We sell industrial sewing machines to makers of bags, straps, car interiors and safety gear. They now guide closed seams and reinforcement patterns by hand, and ask for an automatic pattern sewing machine, complete on its own stand.

1. Volume: 300 machines a year.
2. It sews any stored pattern within a field of 300 x 200 mm.
3. Lockstitch, up to 2,500 stitches a minute at 2 mm on light work. Stitch length 0.1 to 12.7 mm. It may slow down for long stitches and for thick or heavy work.
4. Work is up to 10 mm thick and 1 kg. It must not creep while it is sewn. For loading, the holding device opens at least 25 mm.
5. The operator's hands stay on the work while it is gripped and the cycle starts. Threads are cut at the end of a pattern. The bobbin is changed without tools.
6. Sewing surface 800 to 1,000 mm above the floor.
7. Floor space at most 1.6 x 1.4 m, including everything that moves. Mass at most 220 kg. Two people must be able to move it across a workshop floor.
8. Supplies on site: a 220 V single-phase socket of 10 A, and air at 0.5 MPa through an 8 mm hose. Customers stock needles of system DPx17, size 18.
9. One stop button takes the power from every motor.
10. Linty sewing rooms, one shift a day, stitching about a third of the time. No feed guide or bearing is replaced in the first three years.
11. Works cost, parts and labour: at most 3,500 US dollars.

We machine, grind, bend, weld, coat and assemble in house. Our suppliers offer castings of all kinds, forgings, mouldings, extrusions, stampings, gears, springs, woodwork, heat treatment and electronics.

## Design

## What a 2 mm stitch asks of the feed

The work may only move while the needle is out of it. With a 41 mm needle stroke and the tip 19 mm above the plate at the top, the needle clears 4 mm of work for about 163° of each turn. At 2,500 rpm that is 10.9 ms.

- Acceleration for 2 mm: 4 × 0.002 / 0.01087² = 68 m/s².
- I estimate 8 kg moving on each axis: 8 × 68 = 540 N peak, or 540 × √(163/360) = 363 N r.m.s.; with some margin I reckon with 390 N.
- A 1 kg workpiece pulls 68 N at its grip.
- For 12.7 mm, 500 mm/s needs 25.4 + 7.4 = 33 ms. At 800 rpm there are 34 ms.

Mass on the feed therefore decides the layout.

## Where the motors stand

| Choice | Taken | Alternative | Why it loses |
|---|---|---|---|
| What moves | work | sewing head | even 30 kg of head needs 2,000 N |
| X motor | fixed to the bed | on the Y beam | 4.3 kg more: 12.3 × 68 = 840 N |
| Feed motors | closed-loop steppers, 10 N·m | AC servos | 540 N × 15.9 mm = 8.6 N·m at low speed needs a gearbox or a large servo; both cost more |
| Hook drive | belt and gears from the main shaft | second servo | needle and hook could lose step with the power off |
| Clamp cylinders | lying behind the guide, with levers | upright over the slider | a 39.5 mm body would reach y = 68 at full forward feed, and the head's back wall is at 70 |
| Bed and arm | iron castings | welded plate | much welding and stress relief on every machine, and the same machining |

The Y beam hangs on two 20 mm shafts that run into the arm's pillar. A carriage runs along the beam. The X motor pulls a separate slide across the bed; the slide carries a rail along Y, and the carriage rides on it. Both motors stand still.

The throat follows from the travel: beam back at 407 mm, 94 mm of rearward feed and a 7 mm buffer put the pillar 508 mm behind the needle. Travel is 304 x 204 mm, which leaves 2 mm at each end of the field.

Each stepper drives a 20-tooth pulley, 100 mm a turn. Its 10 N·m gives 628 N; I rate the axis at 410 N continuous and 620 N peak. The belts are HTD 5M, 15 mm wide, in the high-torque grade, whose rating is to be confirmed with the supplier.

## Holding the work without bending the carriage

Two 25 mm cylinders at 0.5 MPa push 491 N. Levers turn 20 mm of rod stroke into 32 mm of lift. With the frame down their arms are 34 and 59 mm, so 491 × 34/59 = 283 N reaches it before return springs and friction. I expect about 220 N to remain, or 230 N with the frame's own weight; to be tested. With friction of 0.25 on both faces the grip is 115 N against the 68 N needed.

The frame reaches far forward, so its front bar would press least. I lean the clamp guide 0.75°, and the front bar arrives 4.7 mm ahead of the rear. The pistons keep 5 mm of spare stroke, so the rear bar presses too once the frame has flexed.

The reaction sits 335 mm ahead of the carriage post: 230 × 0.335 = 77 N·m. One miniature ball block would take that as a pure moment. Two blocks 52 mm apart take it as 1,480 N each. A shim chosen at assembly fills the gap under the carriage, so that beam and slide don't load each other.

## Needle and hook in step

I allow 300 N for punching heavy work. At the 20.5 mm crank that is up to 6.6 N·m, counting the rod's slant. A 750 W servo gives 750/262 = 2.9 N·m continuously and 7.2 N·m at peak, so it drives the shaft directly. At the peak that leaves only 8%, before the hook and the foot take their share: the punching force has to be measured on the heaviest work, and a larger servo chosen if this one falls short.

A toothed belt runs down the pillar 1:1, and gears of 40 and 20 teeth double the speed for the rotary hook. The hook slides and turns on its shaft, and is set 0.08 mm from the needle. It sits in a nose ahead of the table. A cover held by magnets swings down 101° for the bobbin.

An eccentric makes the inner foot hop 4 to 10 mm. An air cylinder works the thread knife and a solenoid the wiper.

A clear guard stands round the needle's front and sides, against fingers and flying tips. It is set close above the work: its edge can stand 4.5 to 13.5 mm above the feed plate. For threading, its knurled screw is loosened and it slides up 28 mm.

## Materials and processes at 300 a year

| Pieces | Material | Process | What it asks of the shape |
|---|---|---|---|
| Bed, arm | cast iron | sand cast, machined | 1° draft, stock on every seat |
| Face and motor covers | aluminium A356 | sand cast | one milled joint face |
| Stand, housings, control box | mild steel plate, tube and sheet | laser or saw, bend, weld, powder coat | flat patterns, no moulds to pay for |
| Work, needle and feed plates | stainless 304 | laser, polish | smooth under cloth |
| Beam, slide, carriage | aluminium 6061-T6 | mostly milled, some laser-cut | inside corners that suit the cutter |
| Shafts and bars | hardened ground shafting | cut, faced, flats milled | stock diameters |
| Needle crank | 16MnCr5 | milled, case-hardened, ground | two journals on one web |
| Connecting rods | aluminium 7075-T6 | milled | light, with pressed-in bearings |
| Hook gears | steel C45 | hobbed, teeth hardened | hub below the tooth roots |
| Knives | tool steel O1 | laser, hardened, ground | flat shearing faces |
| Bed cover sheets | phenolic laminate | routed | flat, light |
| Clamp frame | acrylic | laser | the work stays visible |
| Needle guard | polycarbonate, which doesn't splinter | routed, bent warm | 4 mm inside radius at the bends |

The cost aim favours sheet-metal covers over moulded ones, steppers on the feed, and bought rails, cylinders, hook and drives.

## Lint, leads and stopping

Rubber wipers close the pillar around the Y shafts, the rail blocks have wipers, and two sheets travel with the slide to cover the bed.

The control box hangs under the table. Seven leads end there in plugs that are each coded differently. The stop button drops a contactor, which cuts the servo drive and the supply of both steppers. It also cuts trimmer, wiper, tension release, bobbin winder and the box's fan. Clamp and foot stay put, since the needle may stand in the work; on the junction board their valves have another plug family than the coils that the stop cuts.

## Assembly and service

1. Bolt the bare arm to its bed with the needle line over the hook bore, then drill and ream the dowel holes through the arm's foot into the bed. Part them again for painting; they remain a pair.
2. Build up the stand. Fit lower shaft, hook, X feed and trimmer to the bed, and the stitch mechanism to the arm.
3. Join the two, then fit hook belt, servo, Y feed and carriage.
4. Fit plates and covers, bolt the head to the table through rubber rings, and plug in the controls.

A guard under the table comes off to reach the hook belt.

## Check against the brief

- **Volume:** met in the choice of processes; none needs a hard mould.
- **Field:** met, 304 x 204 mm of travel.
- **Speed and stitch length:** not shown for 2 mm at 2,500 a minute. The sums above leave out rotor inertia and friction. A 1.2 kg rotor 52 mm across adds up to ½ × 1.2 × (26/15.9)² = 1.6 kg at the belt: 9.6 × 68 = 650 N peak and 440 N r.m.s., over the axis's 620 and 410 N. The moving parts must get lighter or the feed motors stronger, and the speed is then to be tested. With 1 kg of work the peak rises further, so the controller slows down. A 0.1 mm stitch is 0.36° of motor.
- **Work:** 10 mm passes under the needle and the parked wiper, which clear the feed plate by 17.5 and 11.5 mm. The opening is met, 32 mm at its lowest place, the front bar. Creep is to be tested.
- **Hands, threads, bobbin:** met by a twin pedal, which is set down from the table onto the floor for work, the trimmer and the hinged cover.
- **Height:** met, 900 mm.
- **Floor space:** met, 1,394 x 1,235 mm with the sheets at both ends of travel.
- **Mass and moving:** mass met by estimate, 195 kg on four castors; to be weighed. Moving is met. The head stands forward and to the right, so the front right castor carries about 75 kg on a flat floor. When a wheel beside it hangs free on an uneven floor it takes more. I reckon the centre of mass 510 mm to the right of the left castors, which stand 891 mm from the right ones, and the wheels trail by 36 mm: 195 × (510 + 36) / 891 = 120 kg. Castors of 80 kg would be overloaded by half, so all four are rated 150 kg.
- **Supplies and needles:** air and needles are met, by an 8 mm hose nipple on a regulator set to 0.5 MPa and by a DPx17 needle of size 18. 1,300 W is 5.9 A at a power factor of 1; drives with plain rectifiers draw more, so the current is to be tested.
- **Stop:** met. The servo and both feed motors lose their power. The bobbin winder's 3 W motor and the control box's fan would stay on if the controller fed them directly, so both hang on the 24 V line that the button cuts for the trimmer, the winder through a diode, or its motor could hold the contactor in while it runs down. With them the line carries at most 0.1 + 0.1 + 0.85 + 0.2 + 0.1 + 0.13 = 1.5 A; the button's contact is rated 3 A.
- **Three years:** about 2,000 hours of stitching; to be tested. I estimate 3,000 hours for the blocks under the carriage. With the carriage at the right end, the Y belt pulls 314 mm off the carriage's centre, which loads the bushes and slide in yaw; their life under that load has yet to be calculated.
- **Cost:** not costed, so the 3,500 dollars aren't shown; part prices and labour hours have to be added up before release.

Weak spots that must go before release: the slot between the cover sheets stands open. So does a 49 x 100 mm way for leads at the rear of the table, where fingers can reach the hook belt. The slot needs a cover that follows the carriage and folds up behind it, since a stiff one would strike the pillar, and its mass comes on the feed; its folds and their fixing have to be worked out. The way for leads needs a split plate that closes around them; they cross it aslant and apart, so a path that brings them through in a row has to be worked out first. The model has neither the slot cover nor the split plate yet.

Two more stay open. There is no air-pressure switch, so a loss of air spoils the work; one at the valve block must halt the stitching. Nothing stops the machine while the needle guard is slid up; the guard needs a switch that keeps the servo from running. Both switches are still missing from the model.

A weak spot I accept: arms and beds can't be swapped between machines.

design.py (build123d, millimetres) builds the pieces and their assembly, and ends with product, the parts list, where each made piece names the folder of its shop programs. Its other words: bodies: what moves as one, the first standing still; joins: how the copies of a body hold; joints: a tree, each at 0 in the pose drawn; stops: copies that meet at the end of a range; loops: pins that close a linkage; couples: gears, screws, belts and cables; followers: pushed along until they touch; springs: their two ends; cables: drawn only; order: each copy with the way it comes from, and how far; show: about six seconds of the product at work; yearly: how many are made in a year; spec: the ratings, loads, sizes and flows of such a product; drives: what moves each axis; tools: tool points with their payload; tolerances: datums, sizes and fits that matter, by piece. Part 1 of 6:

FILE: design.py
"""Programmable pattern sewing machine with a 300 x 200 mm field, on its stand."""
import math
from functools import cache
from itertools import product as combinations

from build123d import *


X, Y, Z = Vector(1, 0, 0), Vector(0, 1, 0), Vector(0, 0, 1)
CUT = Mode.SUBTRACT


def grid(xs, ys, zs):
    """Every point with one of these x, y and z."""
    return [Vector(p) for p in combinations(*[v if isinstance(v, (list, tuple)) else [v] for v in (xs, ys, zs)])]


def both(half, middle=0):
    return [middle - half, middle + half]


def row(count, pitch, middle=0):
    return [middle + (k - (count - 1) / 2) * pitch for k in range(count)]


def moved(spots, by):
    return [spot + by for spot in spots]


def polar(radius, angle):
    return radius * math.cos(math.radians(angle)), radius * math.sin(math.radians(angle))


# ---- Threads and fits
PITCH = {3: 0.5, 4: 0.7, 5: 0.8, 6: 1, 8: 1.25, 12: 1.75, 14: 2, 16: 1}
FINE_PITCH = {8: 1}
CLEAR = {3: 3.4, 4: 4.5, 5: 5.5, 6: 6.6, 8: 9}
CAP_HEAD = {3: 5.5, 4: 7, 5: 8.5, 6: 10, 8: 13}  # ISO 4762
COUNTERBORE = {3: 6.5, 4: 8, 5: 10, 6: 11, 8: 15}
SINK_HEAD = 2.24  # ISO 10642: head diameter over thread diameter
RUN, PRESS = 0.04, 0.04  # play of a running fit, interference of a press fit
DRAFT, LEAD_IN, WASHER_T = 1, 0.6, 1.6
LEAN = math.tan(math.radians(DRAFT))

# ---- Stand, from the floor under the needle
TABLE_TOP, TABLE_T, TABLE_X, TABLE_Y, TABLE_R, BAND_T = 800, 40, (-777, 423), (82, 762), (60, 45), 2
SEWING_HEIGHT = 900
STAND_X, FOOT_Y, FOOT_L, TUBE, TUBE_T = (-617, 334), 490, 620, 60, 2
CASTOR_H, CASTOR_PAD_T, CASTOR_INSET, CASTOR_WHEEL, CASTOR_TRAIL = 93, 12, 25, 75, 36
FOOT_Z = CASTOR_H + CASTOR_PAD_T
FOOT_X = (STAND_X[0] + TUBE / 2, STAND_X[1] - TUBE / 2)
STAND_MIDDLE, STAND_W = sum(STAND_X) / 2, STAND_X[1] - STAND_X[0]
STAND_T, COLUMN_W, COLUMN_D, COLUMN_LIP, COLUMN_INSET, BEAD = 2, 48, 314, 20, 2, (34, 50, 7)
TOP_PLATE = (110, 460, 5)
COLUMN_Z = FOOT_Z + TUBE
COLUMN_H = TABLE_TOP - TABLE_T - TOP_PLATE[2] - COLUMN_Z
CROSS_Z, CROSS_H, CROSS_FLANGE, CROSS_BOLT_X, CROSS_BOLT_Z = 308, 186, 26, 26, 61
CROSS_Y = FOOT_Y + COLUMN_D / 2
LOW_RAIL_Y, LOW_RAIL_W, LOW_RAIL_H, LOW_SLOT, LOW_SLOT_PITCH = 384, 70, 20, (64, 9), 87
TOP_PLATE_HOLES, STAND_EARTH = grid(both(42), row(3, 190), 0), Vector(-42, 120, 0)
FILTER_Z, FILTER_HOLES, FILTER_BRACKET_T = 550, both(42), 6
BOX_AT, BOX_SIZE, BOX_T, BOX_LIP = (-285, 615), (480, 220, 140), 1.5, 16  # control box, from the middle of its top; it hangs on spacers, with its lid below
BOX_HOLES, LID_HOLES = grid(both(222), both(97), -BOX_T), grid(row(3, 200), both(BOX_SIZE[1] / 2 + 10), -BOX_SIZE[2])
BOX_INLET, BOX_EARTH = Vector(200, BOX_SIZE[1] / 2, -100), Vector(160, BOX_SIZE[1] / 2, -60)
BOX_SOCKETS = dict(zip(("pedal", "panel", "board", "encoder", "servo", "x motor", "y motor"), grid(row(7, 40, -10), BOX_SIZE[1] / 2, BOX_INLET.Z)))
MODULES = {  # size, and the middle of each under the box's top
    "Controller": ((130, 170, 40), [(-165, 0)]), "Servo drive": ((55, 160, 85), [(-60, 0)]),
    "Stepper drive": ((36, 150, 75), [(-5, 0), (40, 0)]), "Feed supply": ((50, 170, 75), [(135, 0)]),
    "Logic supply": ((38, 130, 70), [(190, -20)]), "Contactor": ((45, 90, 80), [(84, 0)])}
MODULE_EAR = 7
FAN_Z, FAN_SIDE, FAN_T, FAN_HOLES, FAN_WAY, GRILLE_T = -90, 80, 25, grid(both(35.75), both(35.75), 0), 76, 6  # 80 mm fan
SWITCH_AT, SWITCH_HOLES = (385, 160), grid(0, both(56), -2)
TABLE_OPENING = (-115, 35, 545, 645)  # under the bed's well: the leads pass it beside a guard, which comes off to reach the hook belt
BELT_GUARD, BELT_GUARD_SCREWS = (-66, 56, 526, 664), grid([-30, 48], both(63, sum(TABLE_OPENING[2:]) / 2), -BOX_T)
PEDAL_AT, PEDAL = (-478, 274), (224, 168)

# ---- Head: all sizes from the needle hole in the sewing surface
TABLE_Z = TABLE_TOP - SEWING_HEIGHT
PLATE_T, PLATE_HALF, PLATE_Y, PLATE_R = 3, 458, (-310, 156), 25
NEEDLE_PLATE_HALF, NEEDLE_PLATE_Y, NEEDLE_HOLE, HOLE_GUIDE = 58.5, (-36, 56), 2, (7, 10)  # shank and boss of the needle hole guide
BED_HALF, BED_Y, BED_BOTTOM, BED_FLOOR, BED_TOP, BED_RIM, BED_WALL, BED_STOCK = 294, (100, 680), -92, -85, -PLATE_T, -5, 12, 2.5
NOSE_HALF, NOSE_INNER, NOSE_Y, NOSE_WALLS = 59, 46, -34, ((34, 54), (90, 112))
RAIL_SEAT, RIB_Y, RIB_W, RIB_GAP, RIB_END, PAD_Z = -47, (205, 435), 22, 11, 246, -79
SUPPORT_T, SIDE_SUPPORT, MIDDLE_SUPPORT, SUPPORT_TIP = 15, (185, 44), (88, 24), -285
SIDE_SUPPORT_HOLES, MIDDLE_SUPPORT_HOLES = grid(0, [128, 166], -25), grid(0, [20, 68], -15)
SIDE_PLATE_SCREWS, MIDDLE_PLATE_SCREWS = [-268, -65, 135], [-268, -40, -8]
PLATE_SCREWS = grid(both(BED_HALF + SUPPORT_T / 2), SIDE_PLATE_SCREWS, 0) + grid(both(NOSE_HALF + SUPPORT_T / 2), MIDDLE_PLATE_SCREWS, 0)
NEEDLE_PLATE_SCREWS = grid(both(52), 44, 0) + grid(both(52), -26, 0)
HINGE_Y, HINGE_Z, HINGE_X, HINGE_PIN, HINGE_FOOT = 122, -72, 301, 12, 6
HINGE_HOLES, HINGE_LOCK = grid(38, both(10), HINGE_FOOT), Vector(12, 0, HINGE_Z - TABLE_Z)
BED_COVER, BED_COVER_SCREWS = (80, 296, 508, 679), grid(290, [520, 660], BED_TOP) + grid([100, 200], 673.5, BED_TOP)
MOUNTS, MOUNT_D = grid(both(235), [150, 640], BED_BOTTOM), 40  # the head is bolted to the table through rubber rings
HOOK_COVER_Y, HOOK_COVER_Z, HOOK_COVER_HINGE, HOOK_COVER_SWING, MAGNETS = (-34.8, 31), (-92.5, -4), (46, -80), 101, (52.5, -20)  # inside faces and far edges
OIL_CUP, GREASE_NIPPLE, SHAFT_WAY = (44, -34), (72, -50), 19  # in the right side of the bed's nose

ARM_X, ARM_TOP, ARM_UNDER, ARM_STEP, PILLAR_Y, ARM_WALL, ARM_STOCK, ARM_PARTING = (-143, 51), 280, 155, 121, (508, 680), 8, 3.5, -20
NECK_X, NECK_Y, NECK_UNDER = -100, 55, 148
HEAD_X, HEAD_FACE, HEAD_BACK, HEAD_UNDER = -64, -12, 70, 107
LUG_X, LUG_BACK, LUG_UNDER = (-38, 21), 23, 88
BEVEL_Y, BEVEL_Z, BEVEL_X = (282, 648), 234, -92
ARM_FOOT, ARM_FOOT_TOP = 26, 14
FOOT_BOLTS = grid([ARM_X[0] - 14, ARM_X[1] + 14], [532, 656], ARM_FOOT_TOP)
ARM_DOWELS = [Vector(ARM_X[0] - 14, 556, ARM_FOOT_TOP), Vector(ARM_X[1] + 14, 632, ARM_FOOT_TOP)]  # reamed through arm and bed together, which then stay a pair
SHAFT_WALLS, SERVO_FACE = ((64, 84), (332, 348), (520, 545), (626, 638)), 638
TOP_COVER, TOP_COVER_T = (-88, 48, 156, 642), 3
TOP_COVER_SCREWS = grid([-79, 40], [166, 340, 532, 633], ARM_TOP + TOP_COVER_T)
SIDE_COVER, SIDE_COVER_SCREWS, COVER_T = (70, 119, 156, 274), grid(NECK_X - 1.5, [77, 112], [170, 256]), 1.5
OVAL_AT, OVAL, OVAL_HOLES, TANK_HOLES = (169, 218), (38, 76), grid(both(11), both(21), 0), grid(0, both(21), 0)
OIL_TANK, WICK_WAY = (40, 56, 22), (-50, 250)  # behind the oval cover, and the wicks' hole in the front cross wall
BUSH_LOCKS = {6: Vector(-20, HEAD_FACE, 95), 3: Vector(0, HEAD_FACE, 95)}  # set screws in the lug's front, by their threads
FACE_T, FACE_SCREWS, FACE_PLUG = 10, [Vector(x, HEAD_FACE, z) for x, z in ((-34, 267), (30, 267), (30, 118))], (10, 139)
MOTOR_COVER, MOTOR_COVER_R, MOTOR_COVER_WALL, MOTOR_COVER_EAR = (88, 160, 272), 60, 5, 4
HANDWHEEL, HANDWHEEL_Y, TAIL_D = (70, 25), PILLAR_Y[1] + MOTOR_COVER[0] + 2, 12  # on the servo's rear shaft
MOTOR_COVER_SCREWS = grid(both(64, sum(ARM_X) / 2), PILLAR_Y[1], 151)
LIFT_BOX, LIFT_BOX_T = (-110, -14, 118, 262), 1.2  # left, front, bottom, top
LIFT_BOX_SCREWS, LIFT_BOX_POST, STOP_BUTTON = grid(NECK_X - LIFT_BOX_T, 63, [204, 254]), (-72, 158), (-82, 244)
HOUSING = ((-343, -94), (-343, 106), (-218, 216), (ARM_X[0], 216))
HOUSING_SCREWS, HOUSING_FRONT_SCREWS = grid(ARM_X[0] - COVER_T, [530, 650], 226), grid([-262, -203], 508.5, 15)
HOSE_NOTCH, HARNESS_WINDOW = (-170, 141, 171), (583, 152)
CLIP_SCREWS = grid(ARM_X[0] - 1.5, [134, 315, 495], 171)
PANEL_AT, PANEL_TURN, PANEL, SCREEN = (254, 112, 243), -22, (208, 160, 34), (156, 96)
PANEL_HOLES, PANEL_ARM_T, PANEL_ARM_H = grid(both(37.5), PANEL[2], 0), 6, 50  # VESA 75
PANEL_ARM_SCREWS = grid(ARM_X[1] + PANEL_ARM_T, [252, 284], PANEL_AT[2])
SPOOL_AT, WINDER_AT, WINDER_HOLES = (-60, 547), (-48, 128), grid(both(21), 0, 3)
TOP_TENSION, SIDE_TENSION, TENSION_HOLES, RELEASE_STROKE = (-70, 446), (73, 190), grid(both(19), 0, 2), 1  # the second is on the right wall
GUIDE_STUD, BAR_GUIDE_Z, BAR_GUIDE_T, BAR_TIP_D = 8, 62, 2, 7
THREAD_GUIDES = [Plane(at, across, way) for at, across, way in (  # in the thread's order, each with its eye square to `across`
    ((-56, 468, ARM_TOP + TOP_COVER_T), X, Z), ((47, 150, ARM_TOP), Y, Z), ((ARM_X[1], 160, 274), Z, X), ((ARM_X[1], 22, 180), Y, X), ((ARM_X[1], 8, 113), Y, X),
    *[((x, y, z + (x - 3.5 - ARM_PARTING) * LEAN), Y, -Z) for x, y, z in ((44, -5, HEAD_UNDER), (12, -6, LUG_UNDER))])]
GUARD, GUARD_Y = [(14, ARM_TOP + COVER_T / 2), (48, ARM_TOP + COVER_T / 2), (62, 287), (85, 272), (85, 198)], (14, 33)  # it arches over the take-up's eye
GUARD_SCREWS = grid([22, 38], sum(GUARD_Y) / 2, ARM_TOP + COVER_T)
NEEDLE_GUARD, NEEDLE_GUARD_T = (35, 5, 15, 58, 78, 146), 2  # half width, rear end and bottom; tops of its wings, front and tab
GUARD_LOCK, GUARD_WAY = (-10, 116, 130), (28, 9)  # x, and heights of its knurled screw and dowel; how far it slides up for threading and down to thin work

# ---- Stitch mechanism
SHAFT_Z, SHAFT_D, SHAFT_Y = 218, 15, (35, 612)
CRANK_R, ROD_L, BAR_D, BAR_END, BAR_L = 20.5, 55, 8, 56.5, 248
NEEDLE_L, NEEDLE_IN, NEEDLE_SHANK, NEEDLE_BLADE = 43.5, 6, 2, 1.1  # system DPx17, size 18
ROD_Y, WEB_Y, TAKE_UP_Y, LINK_Y, WEIGHT_Y, STRAP_Y, FOOT_LEVER_Y = (7, 15), (15.2, 20.5), 21, 26.5, (35, 48), (48.3, 56.3), 42.8
LEVER_T, PIVOT_D, JOURNAL_D, WRIST_D = 5, 5, 8, 6
CHEEK_R, CHEEK_SCREW_R, NEEDLE_CUP, PIVOT_BUSH_D, HOP_BEARING = 38, 22, 8, 7, (45, 58, 7)  # needle bearings HK0808 and HK0608, wrapped bushes 5 x 7 x 5, ball bearing 6809
TAKE_UP_R, TAKE_UP_ARM, TAKE_UP_EYE, LINK_L, LINK_PIVOT = 15, 31, (47, -57), 39, (-24, 42)
ECCENTRIC, ECCENTRIC_D, RING_THROW, RING_Y, RING_FLANGE = 7, 32, 3, (48.1, STRAP_Y[1], 62.5), 49
THROW = ECCENTRIC - RING_THROW  # turning the ring on the eccentric sets the foot's hop from 4 to 10
FLAT_DEPTH, FLAT_L, SHORT_FLAT_L, JOURNAL_FLAT = 1, 10, 6, 0.7
FOOT_BAR_X, FOOT_BAR_END, FOOT_BAR_L, FOOT_RING_Z, FOOT_PIN_X = -20, 50, 235, 26, -28
FOOT_GUIDE, FOOT_GUIDE_LOCK = Vector(-28.5, 15, 93), Vector(LUG_X[0], 15, 99)  # the dowel that keeps the foot bar from turning, and its set screw
FOOT_LEVER_L, LIFT_X, LIFT_Y, LIFT_Z, LIFT_STROKE, FOOT_LEVER_DROP = 112, -84, 28, 163, 40, 20
LIFT_DROP, LIFT_GUIDE, HEIGHT_SCREW = 39, (-75.5, 37), (LIFT_X, 36)  # the lift block slides on a dowel, down onto the screw that sets the foot's height to the work
LIFT_STOP, LIFT_STOP_SCREWS = (-92, HEAD_X, 10, 43, 108, 116), grid(-92, [16, 26], 112)
REGULATOR_Z0, REGULATOR_D, REGULATOR_THREAD = 252, 14, 44
HOOK_Z, LOWER_Z, HOOK_SHAFT_D, LOWER_D, HOOK_SHAFT_Y, LOWER_Y = -32, -62, 8, 12, (21, 111), (67, 595)
HOOK_GAP, GEAR_MODULE, GEAR_TEETH, PINION_TEETH, GEAR_Y, GEAR_W, BACKLASH = 0.08, 1, 40, 20, 68, 10, 0.08
HOOK_BELT_Y, HOOK_PULLEY_TEETH, COUPLING_Y, HOOK_IDLER, PILLAR_INSIDE = 583, 34, 594, (-47.3, 122), (522, 666)  # the idler slides sideways to tighten a belt of 740
SERVO_HOLES = grid(both(31.8), both(31.8), 0)  # 80 mm servo flange: 90 bolt circle, 70 pilot
MAIN_BUSH_Y, HOOK_BUSH_Y, LOWER_BUSH_Y, BUSH_L, TOP_BUSH_Z = (63, 330), (35, 91), (89.8, 544.9), 20, 252  # each bush is pressed in on a shouldered mandrel, which sets its depth and holds its bore to size
FINGER_SCREW, FINGER_Z, FINGER_T = Vector(52, -12, -15), -18, 3
KNIFE_PIVOT, KNIFE_TAIL, KNIFE_T, KNIFE_HUB, KNIFE_PARKED, KNIFE_NOTCH = Vector(-12, -22, -PLATE_T), 21, 1.5, 9, 83.5, (22.5, -1.5, 3)  # the notch: along the blade, across it, diameter
THREAD_GAP = 0.8  # between needle plate and moving knife; a wave washer in it presses that knife onto the fixed one
FIXED_KNIFE_SCREWS, FIXED_KNIFE_T, SPACER_T, FIXED_ANGLE, FIXED_REACH = grid([14, 22], -19, -PLATE_T), 1.7, THREAD_GAP + KNIFE_T, 47.7, (18, 26.5)
TRIM_STROKE, TRIM_BODY, TRIM_HOLES, TRIM_REACH, DRIVER_L = 15, (24, 31, 17), [Vector(-9, -8.5, -7), Vector(9, -8.5, -24)], 16.5, (4, 12)  # mini air cylinder; the driver's length before and behind its pin
SOLENOID_STROKE, SOLENOID_AXIS, SOLENOID_EYE, SOLENOID_HOLES, SOLENOID_THREAD = 10, 7.9, 36, both(7.5), 4
WIPER_Y, WIPER_Z, WIPER_D, WIPER_CRANK, WIPER_L, WIPER_X, WIPER_BRACKET_T = 12, 74, 5, 22, 61, 7, 10
WIPER_SCREWS = grid(LUG_X[0] - WIPER_BRACKET_T, -4, [93, 102])

# ---- Feed
X_TRAVEL, CARRIAGE_X, Y_RANGE, CLAMP_LIFT = 152, 30, (-110, 94), 32  # 2 mm to spare at each side of the field
BEAM_Y, BEAM_Z, BEAM_HALF, BEAM_CHANNEL = (383, 407), (24, 64), 288, (28, 2)
BEAM_MIDDLE, BEAM_RAIL_Y = sum(BEAM_Z) / 2, BEAM_Y[0] + BEAM_CHANNEL[1]
Y_SHAFT_X, Y_SHAFT_Z, Y_SHAFT_D, Y_BUSH, Y_BUSH_Y, WIPER_RING_T = (-114, 10), 50, 20, (28, 30), (542, 645), 3
Y_SPIGOT, Y_SHAFT_BORE, TIE_ROD_L, TIE_ROD_TAP, BEAM_POCKETS = 3, 14, 435, 14, ((-272, -130), (-98, -36), (26, 272))  # a tie rod through each hollow shaft draws beam and yoke together
BUFFER_D, BUFFER_H, Y_BUFFER_X = 16, 7, (ARM_PARTING, sum(Y_SHAFT_X) / 2)  # on the beam's back and the yoke's front
Y_WAY = Y_BUSH[0] - 0.75  # the front bush stops where its bore ends
Y_BOSS_D, Y_BOSSES = Y_BUSH[0] + 16, ((PILLAR_Y[0], Y_BUSH_Y[0] + Y_BUSH[1] + 1), (Y_BUSH_Y[1] - 2, PILLAR_Y[1]))
YOKE_Y, YOKE_T, YOKE_BAR, YOKE_LEG = PILLAR_Y[1] + BUFFER_H - Y_RANGE[0], 16, 22, 690
RAILS = {  # width, height, length, hole pitch; block height, width, length, holes along, across, their depth
    "wide 9": (18, 6, 568, 30, 12, 30, 39, 12, 21, 3), "15 x 400": (15, 10, 400, 40, 16, 32, 42, 20, 25, 4), "15 x 300": (15, 10, 300, 40, 16, 32, 42, 20, 25, 4)}
BEAM_BLOCKS, SLIDE_BLOCKS, LINK_RAIL_Y, POST_Y, RAIL_SINK = both(58), both(26), 324, 332, 4.5
LINK_BLOCKS = both(26, POST_Y)  # two blocks under the carriage take the clamp's reaction as a couple
SLIDE_HALF, SLIDE_Y, SLIDE_Z, SLIDE_RIB, SLIDE_RIB_END, SLIDE_TAB, SLIDE_CUTS = 50, (160, 506), (-31, -23), 30, 472, 18, ((228, 264), (284, 356), (376, 412))
STOP_BLOCK, STOP_HOLES, STOP_BUFFER_Z, SHIM_T = (36, 20, 30), grid([16, 29], 0, 30), 22, 0.5
SHEET_X, SHEET_Y, SHEET_GAP = (-515, 465), (157, 505), 30
SHEET_SCREWS = grid(both(41), row(4, 92, 320), 0)
BELT_PITCH, BELT_W, BELT_BACK, BELT_LAND, BELT_TOOTH = 5, 15, 1.2, 0.57, 2.1  # HTD 5M
FEED_TEETH, X_BELT_L, X_BELT_Y, X_BELT_Z, Y_BELT_L, Y_BELT_X, Y_MOTOR_Y = 20, 465, 491, -31, 300, -162, 562
FEED_R = FEED_TEETH * BELT_PITCH / (2 * math.pi)
Y_BELT_Z = Y_SHAFT_Z + YOKE_T / 2 + BELT_BACK + FEED_R
STEPPER_HOLES, STEPPER_PILOT, STEPPER_SHAFT = grid(both(34.8), both(34.8), 0), 73, 14  # NEMA 34
MOTOR_BRACKET_Y, MOTOR_BRACKET_T, IDLER_REACH, IDLER_BRACKET_T = 510, 10, 19, 6
MOTOR_BRACKET_HOLES, IDLER_BRACKET_HOLES = grid(both(32), -27, 8), grid(both(26), 33, IDLER_BRACKET_T)
IDLER_BRACKET, IDLER_PAD, MOTOR_PAD = (36, 44), (38, 512, 556), (40, 472, 520)  # half width and reach; each pad's half width, front and back
SIDE_PLATE_X, SIDE_PLATE_T = Y_BELT_X - IDLER_REACH, 8
SIDE_PLATE_BOLTS = grid(SIDE_PLATE_X - SIDE_PLATE_T, [622, 666], [33, 121])
REAR_COVER, REAR_COVER_SCREWS = (44, 684, 925, 12, 97), grid(SIDE_PLATE_X - SIDE_PLATE_T - COVER_T, [705, 890], [30, 82])
BELT_CLAMP_HOLES, BELT_CLAMP_T, JAW_T, BELT_GRIP, Y_CLAMP_Y = grid(both(11), both(11.5), 0), 4, 7.5, 1.6, Y_MOTOR_Y + 29.5 * BELT_PITCH
X_SENSOR_SCREWS, Y_SENSOR_AT = grid([-232, -218], RIB_Y[0], RAIL_SEAT + 12), (640, Y_SHAFT_Z)  # each stays on from its home to the end of the travel
BOARD_AT, BOARD, BOARD_HOLES, STANDOFF_L = (638, 174), (72, 62, 1.6), grid(both(31.5), both(26.5), 0), 8
SOCKETS = {"controller": (0, -21), "x sensor": (-21.5, -21), "y sensor": (21.5, -21), "stop": (-28, -10), **dict(zip(("trimmer", "wiper", "release", "lift", "clamp"), [(u, 22) for u in row(5, 11)]))}
VALVE_AT, VALVE_HOLES, VALVES, EARTH_AT = (545, 194), grid(both(25), 0, 0), row(3, 14), (588, 196)

# ---- Carriage and clamp: x from the carriage's middle
BACK_Y = BEAM_RAIL_Y - RAILS["wide 9"][4]
BACK_T, BACK_SINK, BACK_HALF, BASE_Z, BASE_HALF, BASE_FRONT, BRACKET_HALF = 8, 2.5, 78, (8, 20), 86, 272, 10
POST_Z = SLIDE_Z[1] + RAILS["15 x 300"][4]
POST_SCREWS, BASE_SCREWS, BACK_SCREWS = grid(both(21), both(12, POST_Y - 14), BASE_Z[1]), grid(0, [312, 350], BASE_Z[0]), grid(0, BACK_Y, [30, 54])
GUIDE_PLATE_Y, GUIDE_Y, GUIDE_Z, GUIDE_HALF, SLIDER_HALF, GUIDE_FRONT_T = (208, 220), 188, (24, 116), 48, 30, 3
GUIDE_PLATE_LOW, GUIDE_MIDDLE, SLIDER_TONGUE, SLIDER_GAP = 44, (GUIDE_Y + GUIDE_PLATE_Y[0]) / 2, (5, 8), 0.3  # only the slider's tongues rub, in the guides' grooves
GUIDE_PLAY = 0.2  # of each tongue in its acetal groove, before anodising
GUIDE_SCREWS, GUIDE_PLATE_SCREWS = grid(both(41), GUIDE_Y - GUIDE_FRONT_T, [68, 100]), grid(0, GUIDE_PLATE_Y[0], [64, 102])
CLAMP_PIVOT, CLAMP_ROD_Z, CLAMP_STROKE, CLAMP_NOSE_ANGLE, CLAMP_NOSE_D, CLAMP_PIN_D = (256, 66), 100, 20, 32, 10, 6
CYLINDER_STROKE = CLAMP_STROKE + 5  # the pistons don't bottom: when the frame's front has landed, its sides flex until the rear bar presses too
CLAMP_ARM = CLAMP_ROD_Z - CLAMP_PIVOT[1]
CLAMP_SWING = 2 * math.degrees(math.atan(CLAMP_STROKE / 2 / CLAMP_ARM))
CLAMP_SLOT_ARC, CLAMP_SLOT_RUN = 26, 8  # degrees of the levers' curved slot, and of the cross pin's run in it
CLAMP_NOSE_R = CLAMP_LIFT / (polar(1, CLAMP_NOSE_ANGLE)[1] - polar(1, CLAMP_NOSE_ANGLE - CLAMP_SWING)[1])
CLAMP_NOSE = (CLAMP_PIVOT[0] - polar(CLAMP_NOSE_R, CLAMP_NOSE_ANGLE)[0], CLAMP_PIVOT[1] + polar(CLAMP_NOSE_R, CLAMP_NOSE_ANGLE)[1])
CLAMP_EYE_Y, CLAMP_LEVER_X, CYLINDER_X, CYLINDER_Y, CYLINDER_PLATE_T = CLAMP_PIVOT[0] + CLAMP_STROKE / 2, BRACKET_HALF + 0.5, 21.5, 335, 8
CYLINDER_PLATE_SCREWS = grid(0, CYLINDER_Y, [70.5, 80.5])
SPRING_POST, SPRING_PIN, SPRING_X, SPRING_PIN_D, SPRING_NECK_D = (320, 63), (5, 16), 22, 4, 2.8
CYLINDERS = {25: (39.5, 39, 26, 5, 10, 6, 6), 16: (29, 35, 18, 4, 8, 4.5, 4)}  # ISO 21287: side, length less stroke, hole pitch, thread, rod, reach, rod's thread
FEED_T, FEED_Z, FRAME_HALF, FEED_Y, FEED_WINDOW, TONGUE_HALF, TONGUE_END = 1.2, 0.3, 255, (-180, 150), (190, -134, 118), 82, 296
TAPE = (240, 25, 0.25)  # PTFE under the feed plate
FRAME_T, FRAME_SINK, FRAME_Y, FRAME_WINDOW, HOLDER_T, HOLDER_Y = 10, 4, (-182, 176), (213, -146, 129), 5, (131, 186)
CLAMP_TILT = 0.75  # guide, slider and frame lean forward with the bracket's face, so that the frame's front bar lands first
FRAME_Z = FEED_Z + FEED_T + CLAMP_LIFT + (GUIDE_PLATE_Y[1] - FRAME_Y[0]) * math.tan(math.radians(CLAMP_TILT))
TILT_AT = Vector(0, GUIDE_PLATE_Y[1], FRAME_Z)
SLIDER_Z, SLIDER_FOOT = FRAME_Z + FRAME_T + HOLDER_T, (152, 5.5)
FRAME_SCREWS, HOLDER_SCREWS = grid([-220, -140, -60, 60, 140, 220], 153, FRAME_Z), grid(both(24), [160, 176], SLIDER_Z + SLIDER_FOOT[1])
HOSE_SHELF, HOSE_SHELF_T, HOSE_SHELF_SCREWS, TEE_AT = (-96, -24, BACK_Y - BACK_T - 1, 392), 4, grid([-68, -34], BACK_Y - BACK_T / 2, BEAM_Z[1] + 2), (-84, 380)
TONGUE_SCREWS, TONGUE_BAR_T = grid(both(70), 284, BASE_Z[1]), 6

# ---- Where the linkages stand with the needle up
TAKE_UP_PIN, TAKE_UP_TOP = complex(0, TAKE_UP_R), 67  # so many degrees on, the take-up is at its top: the thread is cut there, and the shaft turns back to lift the needle
TAKE_UP_SPAN = complex(*LINK_PIVOT) - TAKE_UP_PIN
TAKE_UP_ANGLE = math.degrees(math.atan2(TAKE_UP_SPAN.imag, TAKE_UP_SPAN.real) - math.acos((TAKE_UP_ARM**2 + abs(TAKE_UP_SPAN) ** 2 - LINK_L**2) / (2 * TAKE_UP_ARM * abs(TAKE_UP_SPAN))))
KNEE = TAKE_UP_PIN + complex(*polar(TAKE_UP_ARM, TAKE_UP_ANGLE))
LINK_ANGLE = math.degrees(math.atan2(KNEE.imag - LINK_PIVOT[1], KNEE.real - LINK_PIVOT[0]))
FOOT_LEVER_ANGLE = -math.degrees(math.asin(FOOT_LEVER_DROP / FOOT_LEVER_L))
HOP_PIN = complex(LIFT_X, LIFT_Z) + complex(*polar(FOOT_LEVER_L, FOOT_LEVER_ANGLE))
HOP_ROD = HOP_PIN - complex(0, SHAFT_Z + THROW)
FOOT_PIN_Z = LIFT_Z + (FOOT_PIN_X - LIFT_X) * math.tan(math.radians(FOOT_LEVER_ANGLE))
WRIST_Z = SHAFT_Z + CRANK_R - ROD_L
LIFT_CYLINDER_Z = LIFT_Z + 6 + CYLINDERS[16][5]
SHELF_Z = LIFT_CYLINDER_Z + CYLINDERS[16][1] + LIFT_STROKE
SHELF_SCREWS = grid(LIFT_X - 16, both(15, LIFT_Y), SHELF_Z + 5)
KNIFE_SWING = 2 * math.degrees(math.atan(TRIM_STROKE / 2 / KNIFE_TAIL))
WIPER_SWING = 2 * math.degrees(math.atan(SOLENOID_STROKE / 2 / WIPER_CRANK))
TRIM_PIN = KNIFE_PIVOT - Vector(KNIFE_TAIL, TRIM_STROKE / 2, TRIM_BODY[2] / 2)
WIPER_SOLENOID = Vector(LUG_X[0] - WIPER_BRACKET_T, WIPER_Y + SOLENOID_EYE - SOLENOID_STROKE / 2, WIPER_Z + WIPER_CRANK)


# ---- Features
def sketch_plane(axis, at):
    """The plane square to an axis: its sketch is in (y, z), (x, z) or (x, y)."""
    return Plane.YZ.offset(at) if axis == X else Plane.XZ.offset(-at) if axis == Y else Plane.XY.offset(at)


def outline(points):
    """A polygon; a third number at a corner is its radius."""
    if sum(a[0] * b[1] - b[0] * a[1] for a, b in zip(points, [*points[1:], points[0]])) < 0:
        points = points[::-1]
    with BuildSketch() as sketch:
        Polygon(*[p[:2] for p in points], align=None)
        for u, v, *radius in points:
            if radius and radius[0]:
                fillet(sketch.vertices().sort_by_distance((u, v, 0))[0], radius[0])
    return sketch.sketch


def oblong(u0, u1, v0, v1, r=0):
    return outline([(u0, v0, r), (u1, v0, r), (u1, v1, r), (u0, v1, r)])


def strap(*eyes):
    """Round eyes (u, v, radius), each joined to the next by its tangents: a link, a lever or a slot."""
    with BuildSketch() as sketch:
        for u, v, r in eyes:
            with Locations((u, v)):
                Circle(r)
        for (u0, v0, r0), (u1, v1, r1) in zip(eyes, eyes[1:]):
            line, lean = math.degrees(math.atan2(v1 - v0, u1 - u0)), math.degrees(math.acos((r0 - r1) / math.hypot(u1 - u0, v1 - v0)))
            corners = [(u0, v0, r0, -lean), (u1, v1, r1, -lean), (u1, v1, r1, lean), (u0, v0, r0, lean)]
            Polygon(*[(u + polar(r, line + a)[0], v + polar(r, line + a)[1]) for u, v, r, a in corners], align=None)
    return sketch.sketch


def slab(sketch, axis, start, end, mode=Mode.ADD):
    extrude(sketch_plane(axis, start) * sketch, amount=end - start, dir=axis, mode=mode)


def block(x0, x1, y0, y1, z0, z1, r=0, axis=Z, mode=Mode.ADD):
    """A box whose edges along the axis have the radius r."""
    section, span = ((y0, y1, z0, z1), (x0, x1)) if axis == X else ((x0, x1, z0, z1), (y0, y1)) if axis == Y else ((x0, x1, y0, y1), (z0, z1))
    slab(oblong(*section, r), axis, *span, mode=mode)


def drafted(sketch, axis, start, end, draft=DRAFT, edge=0, mode=Mode.ADD):
    """An extrusion that narrows toward its end (or widens, if the draft is negative), with the end's edge rounded."""
    face, way = (sketch_plane(axis, start) * sketch).face(), axis * math.copysign(1, end - start)
    face = face if face.normal_at().dot(way) > 0 else -face
    solid = Solid.extrude_taper(face, way * abs(end - start), draft)
    if edge:
        solid = solid.fillet(edge, solid.faces().sort_by(Axis((0, 0, 0), way))[-1].edges())
    add(solid, mode=mode)


def rod(d, spots, way, length, mode=Mode.ADD):
    with Locations(*[Plane(spot, z_dir=way).location for spot in (spots if isinstance(spots, list) else [spots])]):
        Cylinder(d / 2, length, align=(Align.CENTER, Align.CENTER, Align.MIN), mode=mode)


def hexagon(flats, z0, z1, mode=Mode.ADD):
    with BuildSketch() as sketch:
        RegularPolygon(flats / 2, 6, major_radius=False)
    slab(sketch.sketch, Z, z0, z1, mode)


def revolved(profile, mode=Mode.ADD):
    """A closed profile of (radius, z), turned about z."""
    revolve(Plane.XZ * outline(profile), Axis.Z, mode=mode)


def turned(steps, chamfer=0.5, grooves=()):
    """A stepped round from z = 0 up: steps are (diameter, length), grooves (diameter, z, width); both ends are chamfered."""
    profile, z = [], 0
    for d, length in steps:
        profile += [(d / 2, z), (d / 2, z + length)]
        z += length
    first, last = profile[0][0], profile[-1][0]
    revolved([(0, 0), (first - chamfer, 0), (first, chamfer), *profile[1:-1], (last, z - chamfer), (last - chamfer, z), (0, z)])
    for d, at, width in grooves:
        revolved([(d / 2, at), (d, at), (d, at + width), (d / 2, at + width)], CUT)


def flats(places):
    """Flats on a shaft about z: each is (x, from, to)."""
    for x, z0, z1 in places:
        block(*sorted((x, 2 * x)), *both(2 * abs(x)), z0, z1, mode=CUT)


def hole(kind, d, spots, way, depth, blind=False):
    """Holes from the spots along way. kind: drill, ream, bore, flat (a counterbore), tap or fine (d is the thread), sink (d is the countersunk screw) or lead (a chamfer at a hole's mouth)."""
    r = (CLEAR[d] if kind == "sink" else d) / 2
    mouth = [(SINK_HEAD * d / 2, 0), (r, SINK_HEAD * d / 2 - r)] if kind == "sink" else [(r + depth * (kind == "lead"), 0)]
    floor = [(0, depth)]
    if blind:
        pilot, beyond = (r - PITCH[d] / 2, 2 * PITCH[d]) if kind == "tap" else (r, 0)
        floor = [(pilot, depth), (pilot, depth + beyond)] * (beyond > 0) + [(0, depth + beyond + 0.6 * pilot)]
    cutter = Solid.revolve(Face(Wire.make_polygon([(u, 0, v) for u, v in [(0, 0), *mouth, (r, depth), *floor]])), 360, Axis.Z)
    with Locations(*[Plane(spot, z_dir=way).location for spot in (spots if isinstance(spots, list) else [spots])]):
        add(cutter, mode=CUT)


def seat_hole(kind, d, spots, way, depth, blind=False):
    """A seat for a bush, bearing or pin, with its lead-in."""
    hole(kind, d, spots, way, depth, blind)
    hole("lead", d, spots, way, LEAD_IN if d > 10 else LEAD_IN / 2)


def thread_eye(d, spot, way, length, chamfer):
    """A hole that the thread runs through, chamfered at both ends."""
    hole("drill", d, spot, way, length)
    hole("lead", d, spot, way, chamfer)
    hole("lead", d, spot + way * length, -way, chamfer)


def counterbored(m, spots, way, depth, sunk):
    hole("drill", CLEAR[m], spots, way, depth)
    hole("flat", COUNTERBORE[m], spots, way, sunk)


def folded(path, t, radius=None):
    """The section of a sheet bent along its centre line, with one inside radius."""
    radius, points = radius or t, [Vector(p) for p in path]
    ways = [(b - a).normalized() for a, b in zip(points, points[1:])]
    sides = {1: [], -1: []}
    for k, point in enumerate(points):
        before, after = ways[max(k - 1, 0)], ways[min(k, len(ways) - 1)]
        out = Z.cross(before + after) / (1 + before.dot(after)) * (t / 2)
        for side, corners in sides.items():
            turn = before.cross(after).Z * side
            corners.append((*tuple(point + out * side)[:2], 0 if abs(turn) < 1e-9 else radius if turn > 0 else radius + t))
    return outline(sides[1] + sides[-1][::-1])


def gear_outline(teeth):
    """Involute teeth of 20 degrees, one on the x axis."""
    pitch, pressure = GEAR_MODULE * teeth / 2, math.radians(20)
    base, root, tip = pitch * math.cos(pressure), pitch - 1.25 * GEAR_MODULE, pitch + GEAR_MODULE
    involute = lambda r: math.tan(a := math.acos(min(base / r, 1))) - a
    half = lambda r: math.degrees((math.pi * GEAR_MODULE / 2 - BACKLASH) / (2 * pitch) + involute(pitch) - involute(r))
    radii = [max(base, root) + (tip - max(base, root)) * k / 3 for k in range(4)]
    with BuildSketch() as sketch:
        with BuildLine():
            for at in (k * 360 / teeth for k in range(teeth)):
                for side in (-1, 1):
                    Spline(*[polar(r, at + side * half(r)) for r in radii])
                    if root < base:
                        Line(polar(root, at + side * half(base)), polar(base, at + side * half(base)))
                RadiusArc(polar(tip, at - half(tip)), polar(tip, at + half(tip)), -tip)
                RadiusArc(polar(root, at + half(radii[0])), polar(root, at + 360 / teeth - half(radii[0])), -root)
        make_face()
    return sketch.sketch


def rail_holes(size):
    length, pitch = RAILS[size][2:4]
    return row(int((length - 12) // pitch) + 1, pitch)


def block_holes(size):
    along, across = RAILS[size][7:9]
    return both(along / 2), both(across / 2)


def cylinder_holes(bore):
    """Two opposite corners of a compact cylinder's four."""
    half = CYLINDERS[bore][2] / 2
    return [Vector(-half, -half, 0), Vector(half, half, 0)]


def module_holes(name):
    return grid(0, both(MODULES[name][0][1] / 2 + MODULE_EAR), 0)


def on(plane, spots):
    return [plane.from_local_coords(spot) for spot in spots]


def tilted(spot, angle=CLAMP_TILT):
    """Where a point of the clamp's guide lies on the carriage."""
    return TILT_AT + (Vector(spot) - TILT_AT).rotate(Axis.X, angle)


def nose_side(z):
    """How far the side of the bed's nose stands from the middle at this height."""
    return NOSE_HALF + 3.5 - (z - BED_BOTTOM) * LEAN


def pitch_radius(teeth):
    return teeth * BELT_PITCH / (2 * math.pi)


def belt_runs(wheels):
    """A belt goes clockwise round toothed wheels (u, v, teeth): where it leaves each, as an angle, how far it runs straight, and how far round the next."""
    following, straight = wheels[1:] + wheels[:1], []
    for (u0, v0, first), (u1, v1, second) in zip(wheels, following):
        span, step = math.hypot(u1 - u0, v1 - v0), pitch_radius(first) - pitch_radius(second)
        straight.append((math.degrees(math.atan2(v1 - v0, u1 - u0) + math.acos(step / span)), math.sqrt(span**2 - step**2)))
    return [(angle, length, (angle - after) % 360 / 360 * wheel[2] * BELT_PITCH) for (angle, length), (after, _), wheel in zip(straight, straight[1:] + straight[:1], following)]


def belt_length(wheels):
    return sum(straight + wrapped for _, straight, wrapped in belt_runs(wheels))


# ---- Where the units sit, and the hole patterns that follow from it
X_MOTOR = Plane((-X_BELT_L / 2, MOTOR_BRACKET_Y + MOTOR_BRACKET_T, X_BELT_Z), X, -Y)
Y_MOTOR = Plane((SIDE_PLATE_X - SIDE_PLATE_T, Y_MOTOR_Y, Y_BELT_Z), Y, X)
SERVO = Plane((0, SERVO_FACE, SHAFT_Z), Z, -Y)
MOTOR_BRACKET_AT, IDLER_BRACKET_AT = Vector(-X_BELT_L / 2, MOTOR_BRACKET_Y, PAD_Z), Vector(X_BELT_L / 2, X_BELT_Y + IDLER_REACH, PAD_Z)
OVAL_PLANE = Plane((ARM_X[0], *OVAL_AT), -Y, -X)
BOARD_PLANE = Plane((ARM_X[0] - STANDOFF_L, *BOARD_AT), -Y, -X)
VALVE_PLANE = Plane((ARM_X[0], *VALVE_AT), -Y, -X)
PANEL_PLANE = Plane(PANEL_AT, (*polar(1, PANEL_TURN), 0), Z)
LIFT_CYLINDER = Plane((LIFT_X, LIFT_Y, LIFT_CYLINDER_Z), X, -Z)
CLAMP_CYLINDERS = [Plane((side * CYLINDER_X, CYLINDER_Y, CLAMP_ROD_Z), -X, -Y) for side in (-1, 1)]
CYLINDER_SCREWS = [Vector(side * (CYLINDER_X - spot.X), CYLINDER_Y - CYLINDER_PLATE_T, CLAMP_ROD_Z + spot.Y) for side in (-1, 1) for spot in cylinder_holes(25)]
X_RAIL_SCREWS = grid(rail_holes("15 x 400"), RIB_Y, RAIL_SEAT)
LINK_RAIL_SCREWS = grid(0, [LINK_RAIL_Y + y for y in rail_holes("15 x 300")], SLIDE_Z[1])
BEAM_RAIL_SCREWS = grid(rail_holes("wide 9"), BEAM_RAIL_Y, BEAM_MIDDLE)
SLIDE_SCREWS = [spot + step for spot in grid(SLIDE_BLOCKS, RIB_Y, SLIDE_Z[1]) for step in grid(*block_holes("15 x 400"), 0)]
BEAM_BLOCK_SCREWS = [spot + step for spot in grid(BEAM_BLOCKS, BACK_Y - BACK_T, BEAM_MIDDLE) for step in grid(block_holes("wide 9")[0], 0, block_holes("wide 9")[1])]
LINK_BLOCK_SCREWS = [spot + step for spot in grid(0, LINK_BLOCKS, BASE_Z[0]) for step in grid(*block_holes("15 x 300")[::-1], 0)]
STOP_BLOCKS = [Plane((side * (X_TRAVEL + SLIDE_HALF + BUFFER_H), RIB_Y[1], RAIL_SEAT), side * X, Z) for side in (-1, 1)]
Y_BUFFERS = [Plane((x, y, Y_SHAFT_Z), X, way) for x, y, way in zip(Y_BUFFER_X, (BEAM_Y[1], YOKE_Y), (Y, -Y))]
X_CLAMP_SCREWS = moved(BELT_CLAMP_HOLES, Vector(0, X_BELT_Y, SLIDE_Z[1]))
Y_CLAMP_SCREWS = [Vector(Y_BELT_X + spot.Y, Y_CLAMP_Y + spot.X, Y_SHAFT_Z + YOKE_T / 2) for spot in BELT_CLAMP_HOLES]
HINGES = [Plane((side * HINGE_X, HINGE_Y, TABLE_Z), side * X, Z) for side in (-1, 1)]
COLUMNS = [Plane((x + side * COLUMN_INSET, FOOT_Y, COLUMN_Z), side * X, Z) for x, side in zip(STAND_X, (1, -1))]
TOP_PLATES = [plane.from_local_coords((COLUMN_W / 2, 0, COLUMN_H)) for plane in COLUMNS]
SPACER_L = ARM_X[0] - SIDE_PLATE_X
BOX_TOP = Vector(*BOX_AT, TABLE_TOP - TABLE_T - SPACER_L)
BOX_ENDS = [Plane((side * BOX_SIZE[0] / 2, 0, FAN_Z), Y, side * X) for side in (-1, 1)]  # the fan blows in at the first
SIDE_TENSION_AT = Plane((ARM_X[1], *SIDE_TENSION), Z, X)
TRIM_CYLINDER = Plane(TRIM_PIN + Y * (DRIVER_L[1] + TRIM_REACH), -X, -Y)
BELTS = {"Hook belt": [(0, 0, HOOK_PULLEY_TEETH), (SHAFT_Z - LOWER_Z, 0, HOOK_PULLEY_TEETH), (HOOK_IDLER[1] - LOWER_Z, HOOK_IDLER[0], FEED_TEETH)],
         "X belt": [(0, 0, FEED_TEETH), (X_BELT_L, 0, FEED_TEETH)], "Y belt": [(0, 0, FEED_TEETH), (Y_BELT_L, 0, FEED_TEETH)]}
LINK_LOCK = Vector(LINK_PIVOT[0], SHAFT_WALLS[0][0] + 6, ARM_TOP)
KEY_WAYS = [Plane((0, sum(WEIGHT_Y) / 2, ARM_TOP), z_dir=Z), Plane((ARM_X[1], RING_Y[2] - 4, SHAFT_Z + ECCENTRIC), z_dir=X)]  # to the set screws of needle crank and eccentric ring
MODULE_SCREWS = [Vector(*at, 0) + spot for name, (_, places) in MODULES.items() for at in places for spot in module_holes(name)]


# ======== Stand
def make_stand_foot():
    with BuildPart() as foot:
        block(-TUBE / 2, TUBE / 2, -FOOT_L / 2, FOOT_L / 2, 0, TUBE, 2 * TUBE_T, Y)
        block(TUBE_T - TUBE / 2, TUBE / 2 - TUBE_T, -FOOT_L / 2, FOOT_L / 2, TUBE_T, TUBE - TUBE_T, TUBE_T, Y, CUT)
        hole("drill", 13, grid(0, both(FOOT_L / 2 - CASTOR_INSET), 0), Z, TUBE_T)
    return foot.part


def make_castor_pad():
    with BuildPart() as pad:
        block(-20, 20, -20, 20, 0, CASTOR_PAD_T, 10)
        hole("tap", 12, Vector(0, 0, 0), Z, CASTOR_PAD_T)
    return pad.part


def column(filter_holes):
    e, half, (flat, mouth, deep) = STAND_T / 2, (COLUMN_D - STAND_T) / 2, BEAD
    side = [(e + deep, flat), (e, mouth), (e, half), (COLUMN_W - e, half), (COLUMN_W - e, half + e - COLUMN_LIP)]
    rear = Y if filter_holes else -Y
    with BuildPart() as leg:
        slab(folded([(x, -y) for x, y in side[::-1]] + side, STAND_T), Z, 0, COLUMN_H)
        hole("drill", CLEAR[8], grid(CROSS_BOLT_X - COLUMN_INSET, rear.Y * COLUMN_D / 2, both(CROSS_BOLT_Z, CROSS_Z - COLUMN_Z)), -rear, STAND_T)
        if filter_holes:
            hole("drill", CLEAR[5], grid(COLUMN_W, 12 - COLUMN_D / 2, [FILTER_Z - COLUMN_Z + z for z in FILTER_HOLES]), -X, STAND_T)
    return leg.part


def make_left_column():
    return column(filter_holes=True)


def make_right_column():
    return column(filter_holes=False)

def make_top_plate():
    w, length, t = TOP_PLATE
    with BuildPart() as plate:
        block(-w / 2, w / 2, -length / 2, length / 2, 0, t, 10)
        hole("sink", 5, TOP_PLATE_HOLES, Z, t)
        hole("tap", 4, STAND_EARTH, Z, t)
    return plate.part


def make_cross_beam():
    e, half, inner = STAND_T / 2, (CROSS_H - STAND_T) / 2, STAND_W / 2 - COLUMN_INSET - COLUMN_W - 2
    with BuildPart() as beam:
        slab(folded([(-CROSS_FLANGE, half), (e, half), (e, -half), (-CROSS_FLANGE, -half)], STAND_T), X, -inner, inner)
        block(10 - STAND_W / 2, STAND_W / 2 - 10, 0, STAND_T, 6 - half, half - 6, 4, Y)
        hole("drill", CLEAR[8], grid(both(STAND_W / 2 - CROSS_BOLT_X), 0, both(CROSS_BOLT_Z)), Y, STAND_T)
    return beam.part


def make_low_rail():
    e, half, (length, width) = STAND_T / 2, (LOW_RAIL_W - STAND_T) / 2, LOW_SLOT
    with BuildPart() as rail:
        slab(folded([(-half, -LOW_RAIL_H), (-half, -e), (half, -e), (half, -LOW_RAIL_H)], STAND_T), X, 8 - STAND_W / 2, STAND_W / 2 - 8)
        for x in row(8, LOW_SLOT_PITCH):
            slab(strap(*[(u, 0, width / 2) for u in both((length - width) / 2, x)]), Z, -STAND_T, 0, CUT)
    return rail.part


def table_outline(inset):
    (x0, x1), (y0, y1), (front, rear) = TABLE_X, TABLE_Y, TABLE_R
    return outline([(x0 + inset, y0 + inset, front - inset), (x1 - inset, y0 + inset, front - inset), (x1 - inset, y1 - inset, rear - inset), (x0 + inset, y1 - inset, rear - inset)])


def make_table():
    level = lambda spots, z: [Vector(spot.X, spot.Y, z) for spot in spots]
    with BuildPart() as table:
        slab(table_outline(BAND_T), Z, -TABLE_T, 0)
        block(*TABLE_OPENING, -TABLE_T, 0, 15, mode=CUT)
        hole("drill", 7, level(MOUNTS, 0), -Z, TABLE_T)
        hole("drill", 3.5, level([at + spot for at in TOP_PLATES for spot in TOP_PLATE_HOLES], -TABLE_T), Z, 28, True)
        hole("drill", 3.5, level(moved(BOX_HOLES, BOX_TOP) + moved(SWITCH_HOLES, Vector(SWITCH_AT)) + BELT_GUARD_SCREWS, -TABLE_T), Z, 28, True)
        hole("drill", 3.5, level([spot for plane in HINGES for spot in on(plane, HINGE_HOLES)], 0), -Z, 28, True)
    return table.part


def make_control_box():  # the seams at its corners are closed with sealant
    (w, d, h), t, e = BOX_SIZE, BOX_T, BOX_T / 2
    side, bend = [(d / 2 - e, -e), (d / 2 - e, e - h), (d / 2 + BOX_LIP, e - h)], 2 * BOX_T + 1
    with BuildPart() as box:
        slab(folded([(-y, z) for y, z in side[::-1]] + side, t), X, bend - w / 2, w / 2 - bend)
        slab(folded([(e - w / 2, -h), (e - w / 2, -e), (w / 2 - e, -e), (w / 2 - e, -h)], t), Y, bend - d / 2, d / 2 - bend)
        for k in (-1, 1):  # the walls reach on to the corners
            block(-w / 2, w / 2, *sorted((k * d / 2, k * (d / 2 - t))), bend - h, -bend)
            block(*sorted((k * w / 2, k * (w / 2 - t))), *both(d / 2 - t - 0.3), -h, -bend)
        for end in BOX_ENDS:
            rod(FAN_WAY, end.origin, -end.z_dir, t, CUT)
            hole("drill", CLEAR[4], on(end, FAN_HOLES), -end.z_dir, t)
        hole("drill", CLEAR[5], BOX_HOLES, Z, t)
        hole("drill", CLEAR[4], MODULE_SCREWS, -Z, t)
        hole("drill", 16.2, [BOX_INLET, *BOX_SOCKETS.values()], -Y, t)
        hole("drill", CLEAR[4], BOX_EARTH, -Y, t)
        hole("tap", 3, LID_HOLES, Z, t)
    return box.part


def make_box_lid():
    w, d, h = BOX_SIZE
    with BuildPart() as lid:
        block(-w / 2, w / 2, *both(d / 2 + BOX_LIP), -h - BOX_T, -h, 3)
        hole("drill", CLEAR[3], LID_HOLES, -Z, BOX_T)
    return lid.part


def make_belt_guard():
    with BuildPart() as guard:
        block(*BELT_GUARD, -BOX_T, 0, 5)
        hole("drill", CLEAR[5], BELT_GUARD_SCREWS, Z, BOX_T)
    return guard.part


# ======== Bed
def bed_casting():
    """The bed as it leaves the sand: parted at its underside, with stock on every seat."""
    top, half, (front, rear), (pillar, _) = BED_TOP + BED_STOCK, BED_HALF + 3.5, BED_Y, PILLAR_Y
    (hook_wall, gear_box), (gear_end, tub) = NOSE_WALLS
    with BuildPart() as bed:
        nose = NOSE_HALF + 3.5
        drafted(outline([(-half, rear, 14), (-half, front, 14), (-nose, front, 8), (-nose, NOSE_Y, 5), (nose, NOSE_Y, 5), (nose, front, 8), (half, front, 14), (half, rear, 14)]), Z, BED_BOTTOM, top)
        inner, left, right = half - BED_WALL - 1, ARM_X[0] - ARM_FOOT, ARM_X[1] + ARM_FOOT
        drafted(outline([(-inner, tub, 8), (inner, tub, 8), (inner, rear - 11, 8), (right, rear - 11, 8), (right, pillar + 1.5, 8), (left, pillar + 1.5, 8), (left, rear - 11, 8), (-inner, rear - 11, 8)]), Z, top, BED_FLOOR, edge=3, mode=CUT)
        drafted(outline([(left + 12, 572, 5), (left + 26, 572, 5), (left + 26, 526, 6), (right - 26, 526, 6), (right - 26, 552, 5),
                         (right - 12, 552, 5), (right - 12, 616, 5), (right - 26, 616, 5), (right - 26, 662, 6), (left + 26, 662, 6), (left + 26, 636, 5), (left + 12, 636, 5)]), Z, top, BED_BOTTOM, mode=CUT)  # well for the hook belt and the harness
        drafted(oblong(-15, 15, pillar + 10, LOWER_BUSH_Y[1] + BUSH_L - 2, 4), Z, BED_BOTTOM, LOWER_Z + 16, edge=3)  # carries the lower shaft's rear bush, close to its pulley
        drafted(oblong(-NOSE_INNER - 1, NOSE_INNER + 1, NOSE_Y - 20, hook_wall, 6), Z, top, BED_BOTTOM, mode=CUT)
        drafted(oblong(-NOSE_INNER, NOSE_INNER, gear_box - 2, gear_end + 2.5, 6), Z, top, BED_FLOOR, edge=3, mode=CUT)
        for y in RIB_Y:  # seats of the X rails, parted for the lower shaft
            for x0, x1 in ((-RIB_END, -RIB_GAP), (RIB_GAP, RIB_END)):
                drafted(oblong(x0, x1, y - RIB_W / 2, y + RIB_W / 2, 5), Z, BED_FLOOR - 1, RAIL_SEAT + BED_STOCK)
        drafted(oblong(*both(MOTOR_PAD[0], MOTOR_BRACKET_AT.X), *MOTOR_PAD[1:], 6), Z, BED_FLOOR - 1, PAD_Z + BED_STOCK)
        drafted(oblong(*both(IDLER_PAD[0], IDLER_BRACKET_AT.X), *IDLER_PAD[1:], 6), Z, BED_FLOOR - 1, PAD_Z + BED_STOCK)
    return bed.part


BED_RIM_CUTS = [(-320, -80, PLATE_Y[1] - 6, PILLAR_Y[0] - 4), (80, 320, PLATE_Y[1] - 6, PILLAR_Y[0] - 4)]
TRIM_LEAD_Z = -25
FINGER_SEAT = (NOSE_INNER - 8, NOSE_HALF + 8, FINGER_SCREW.Y - 7, FINGER_SCREW.Y + 7)
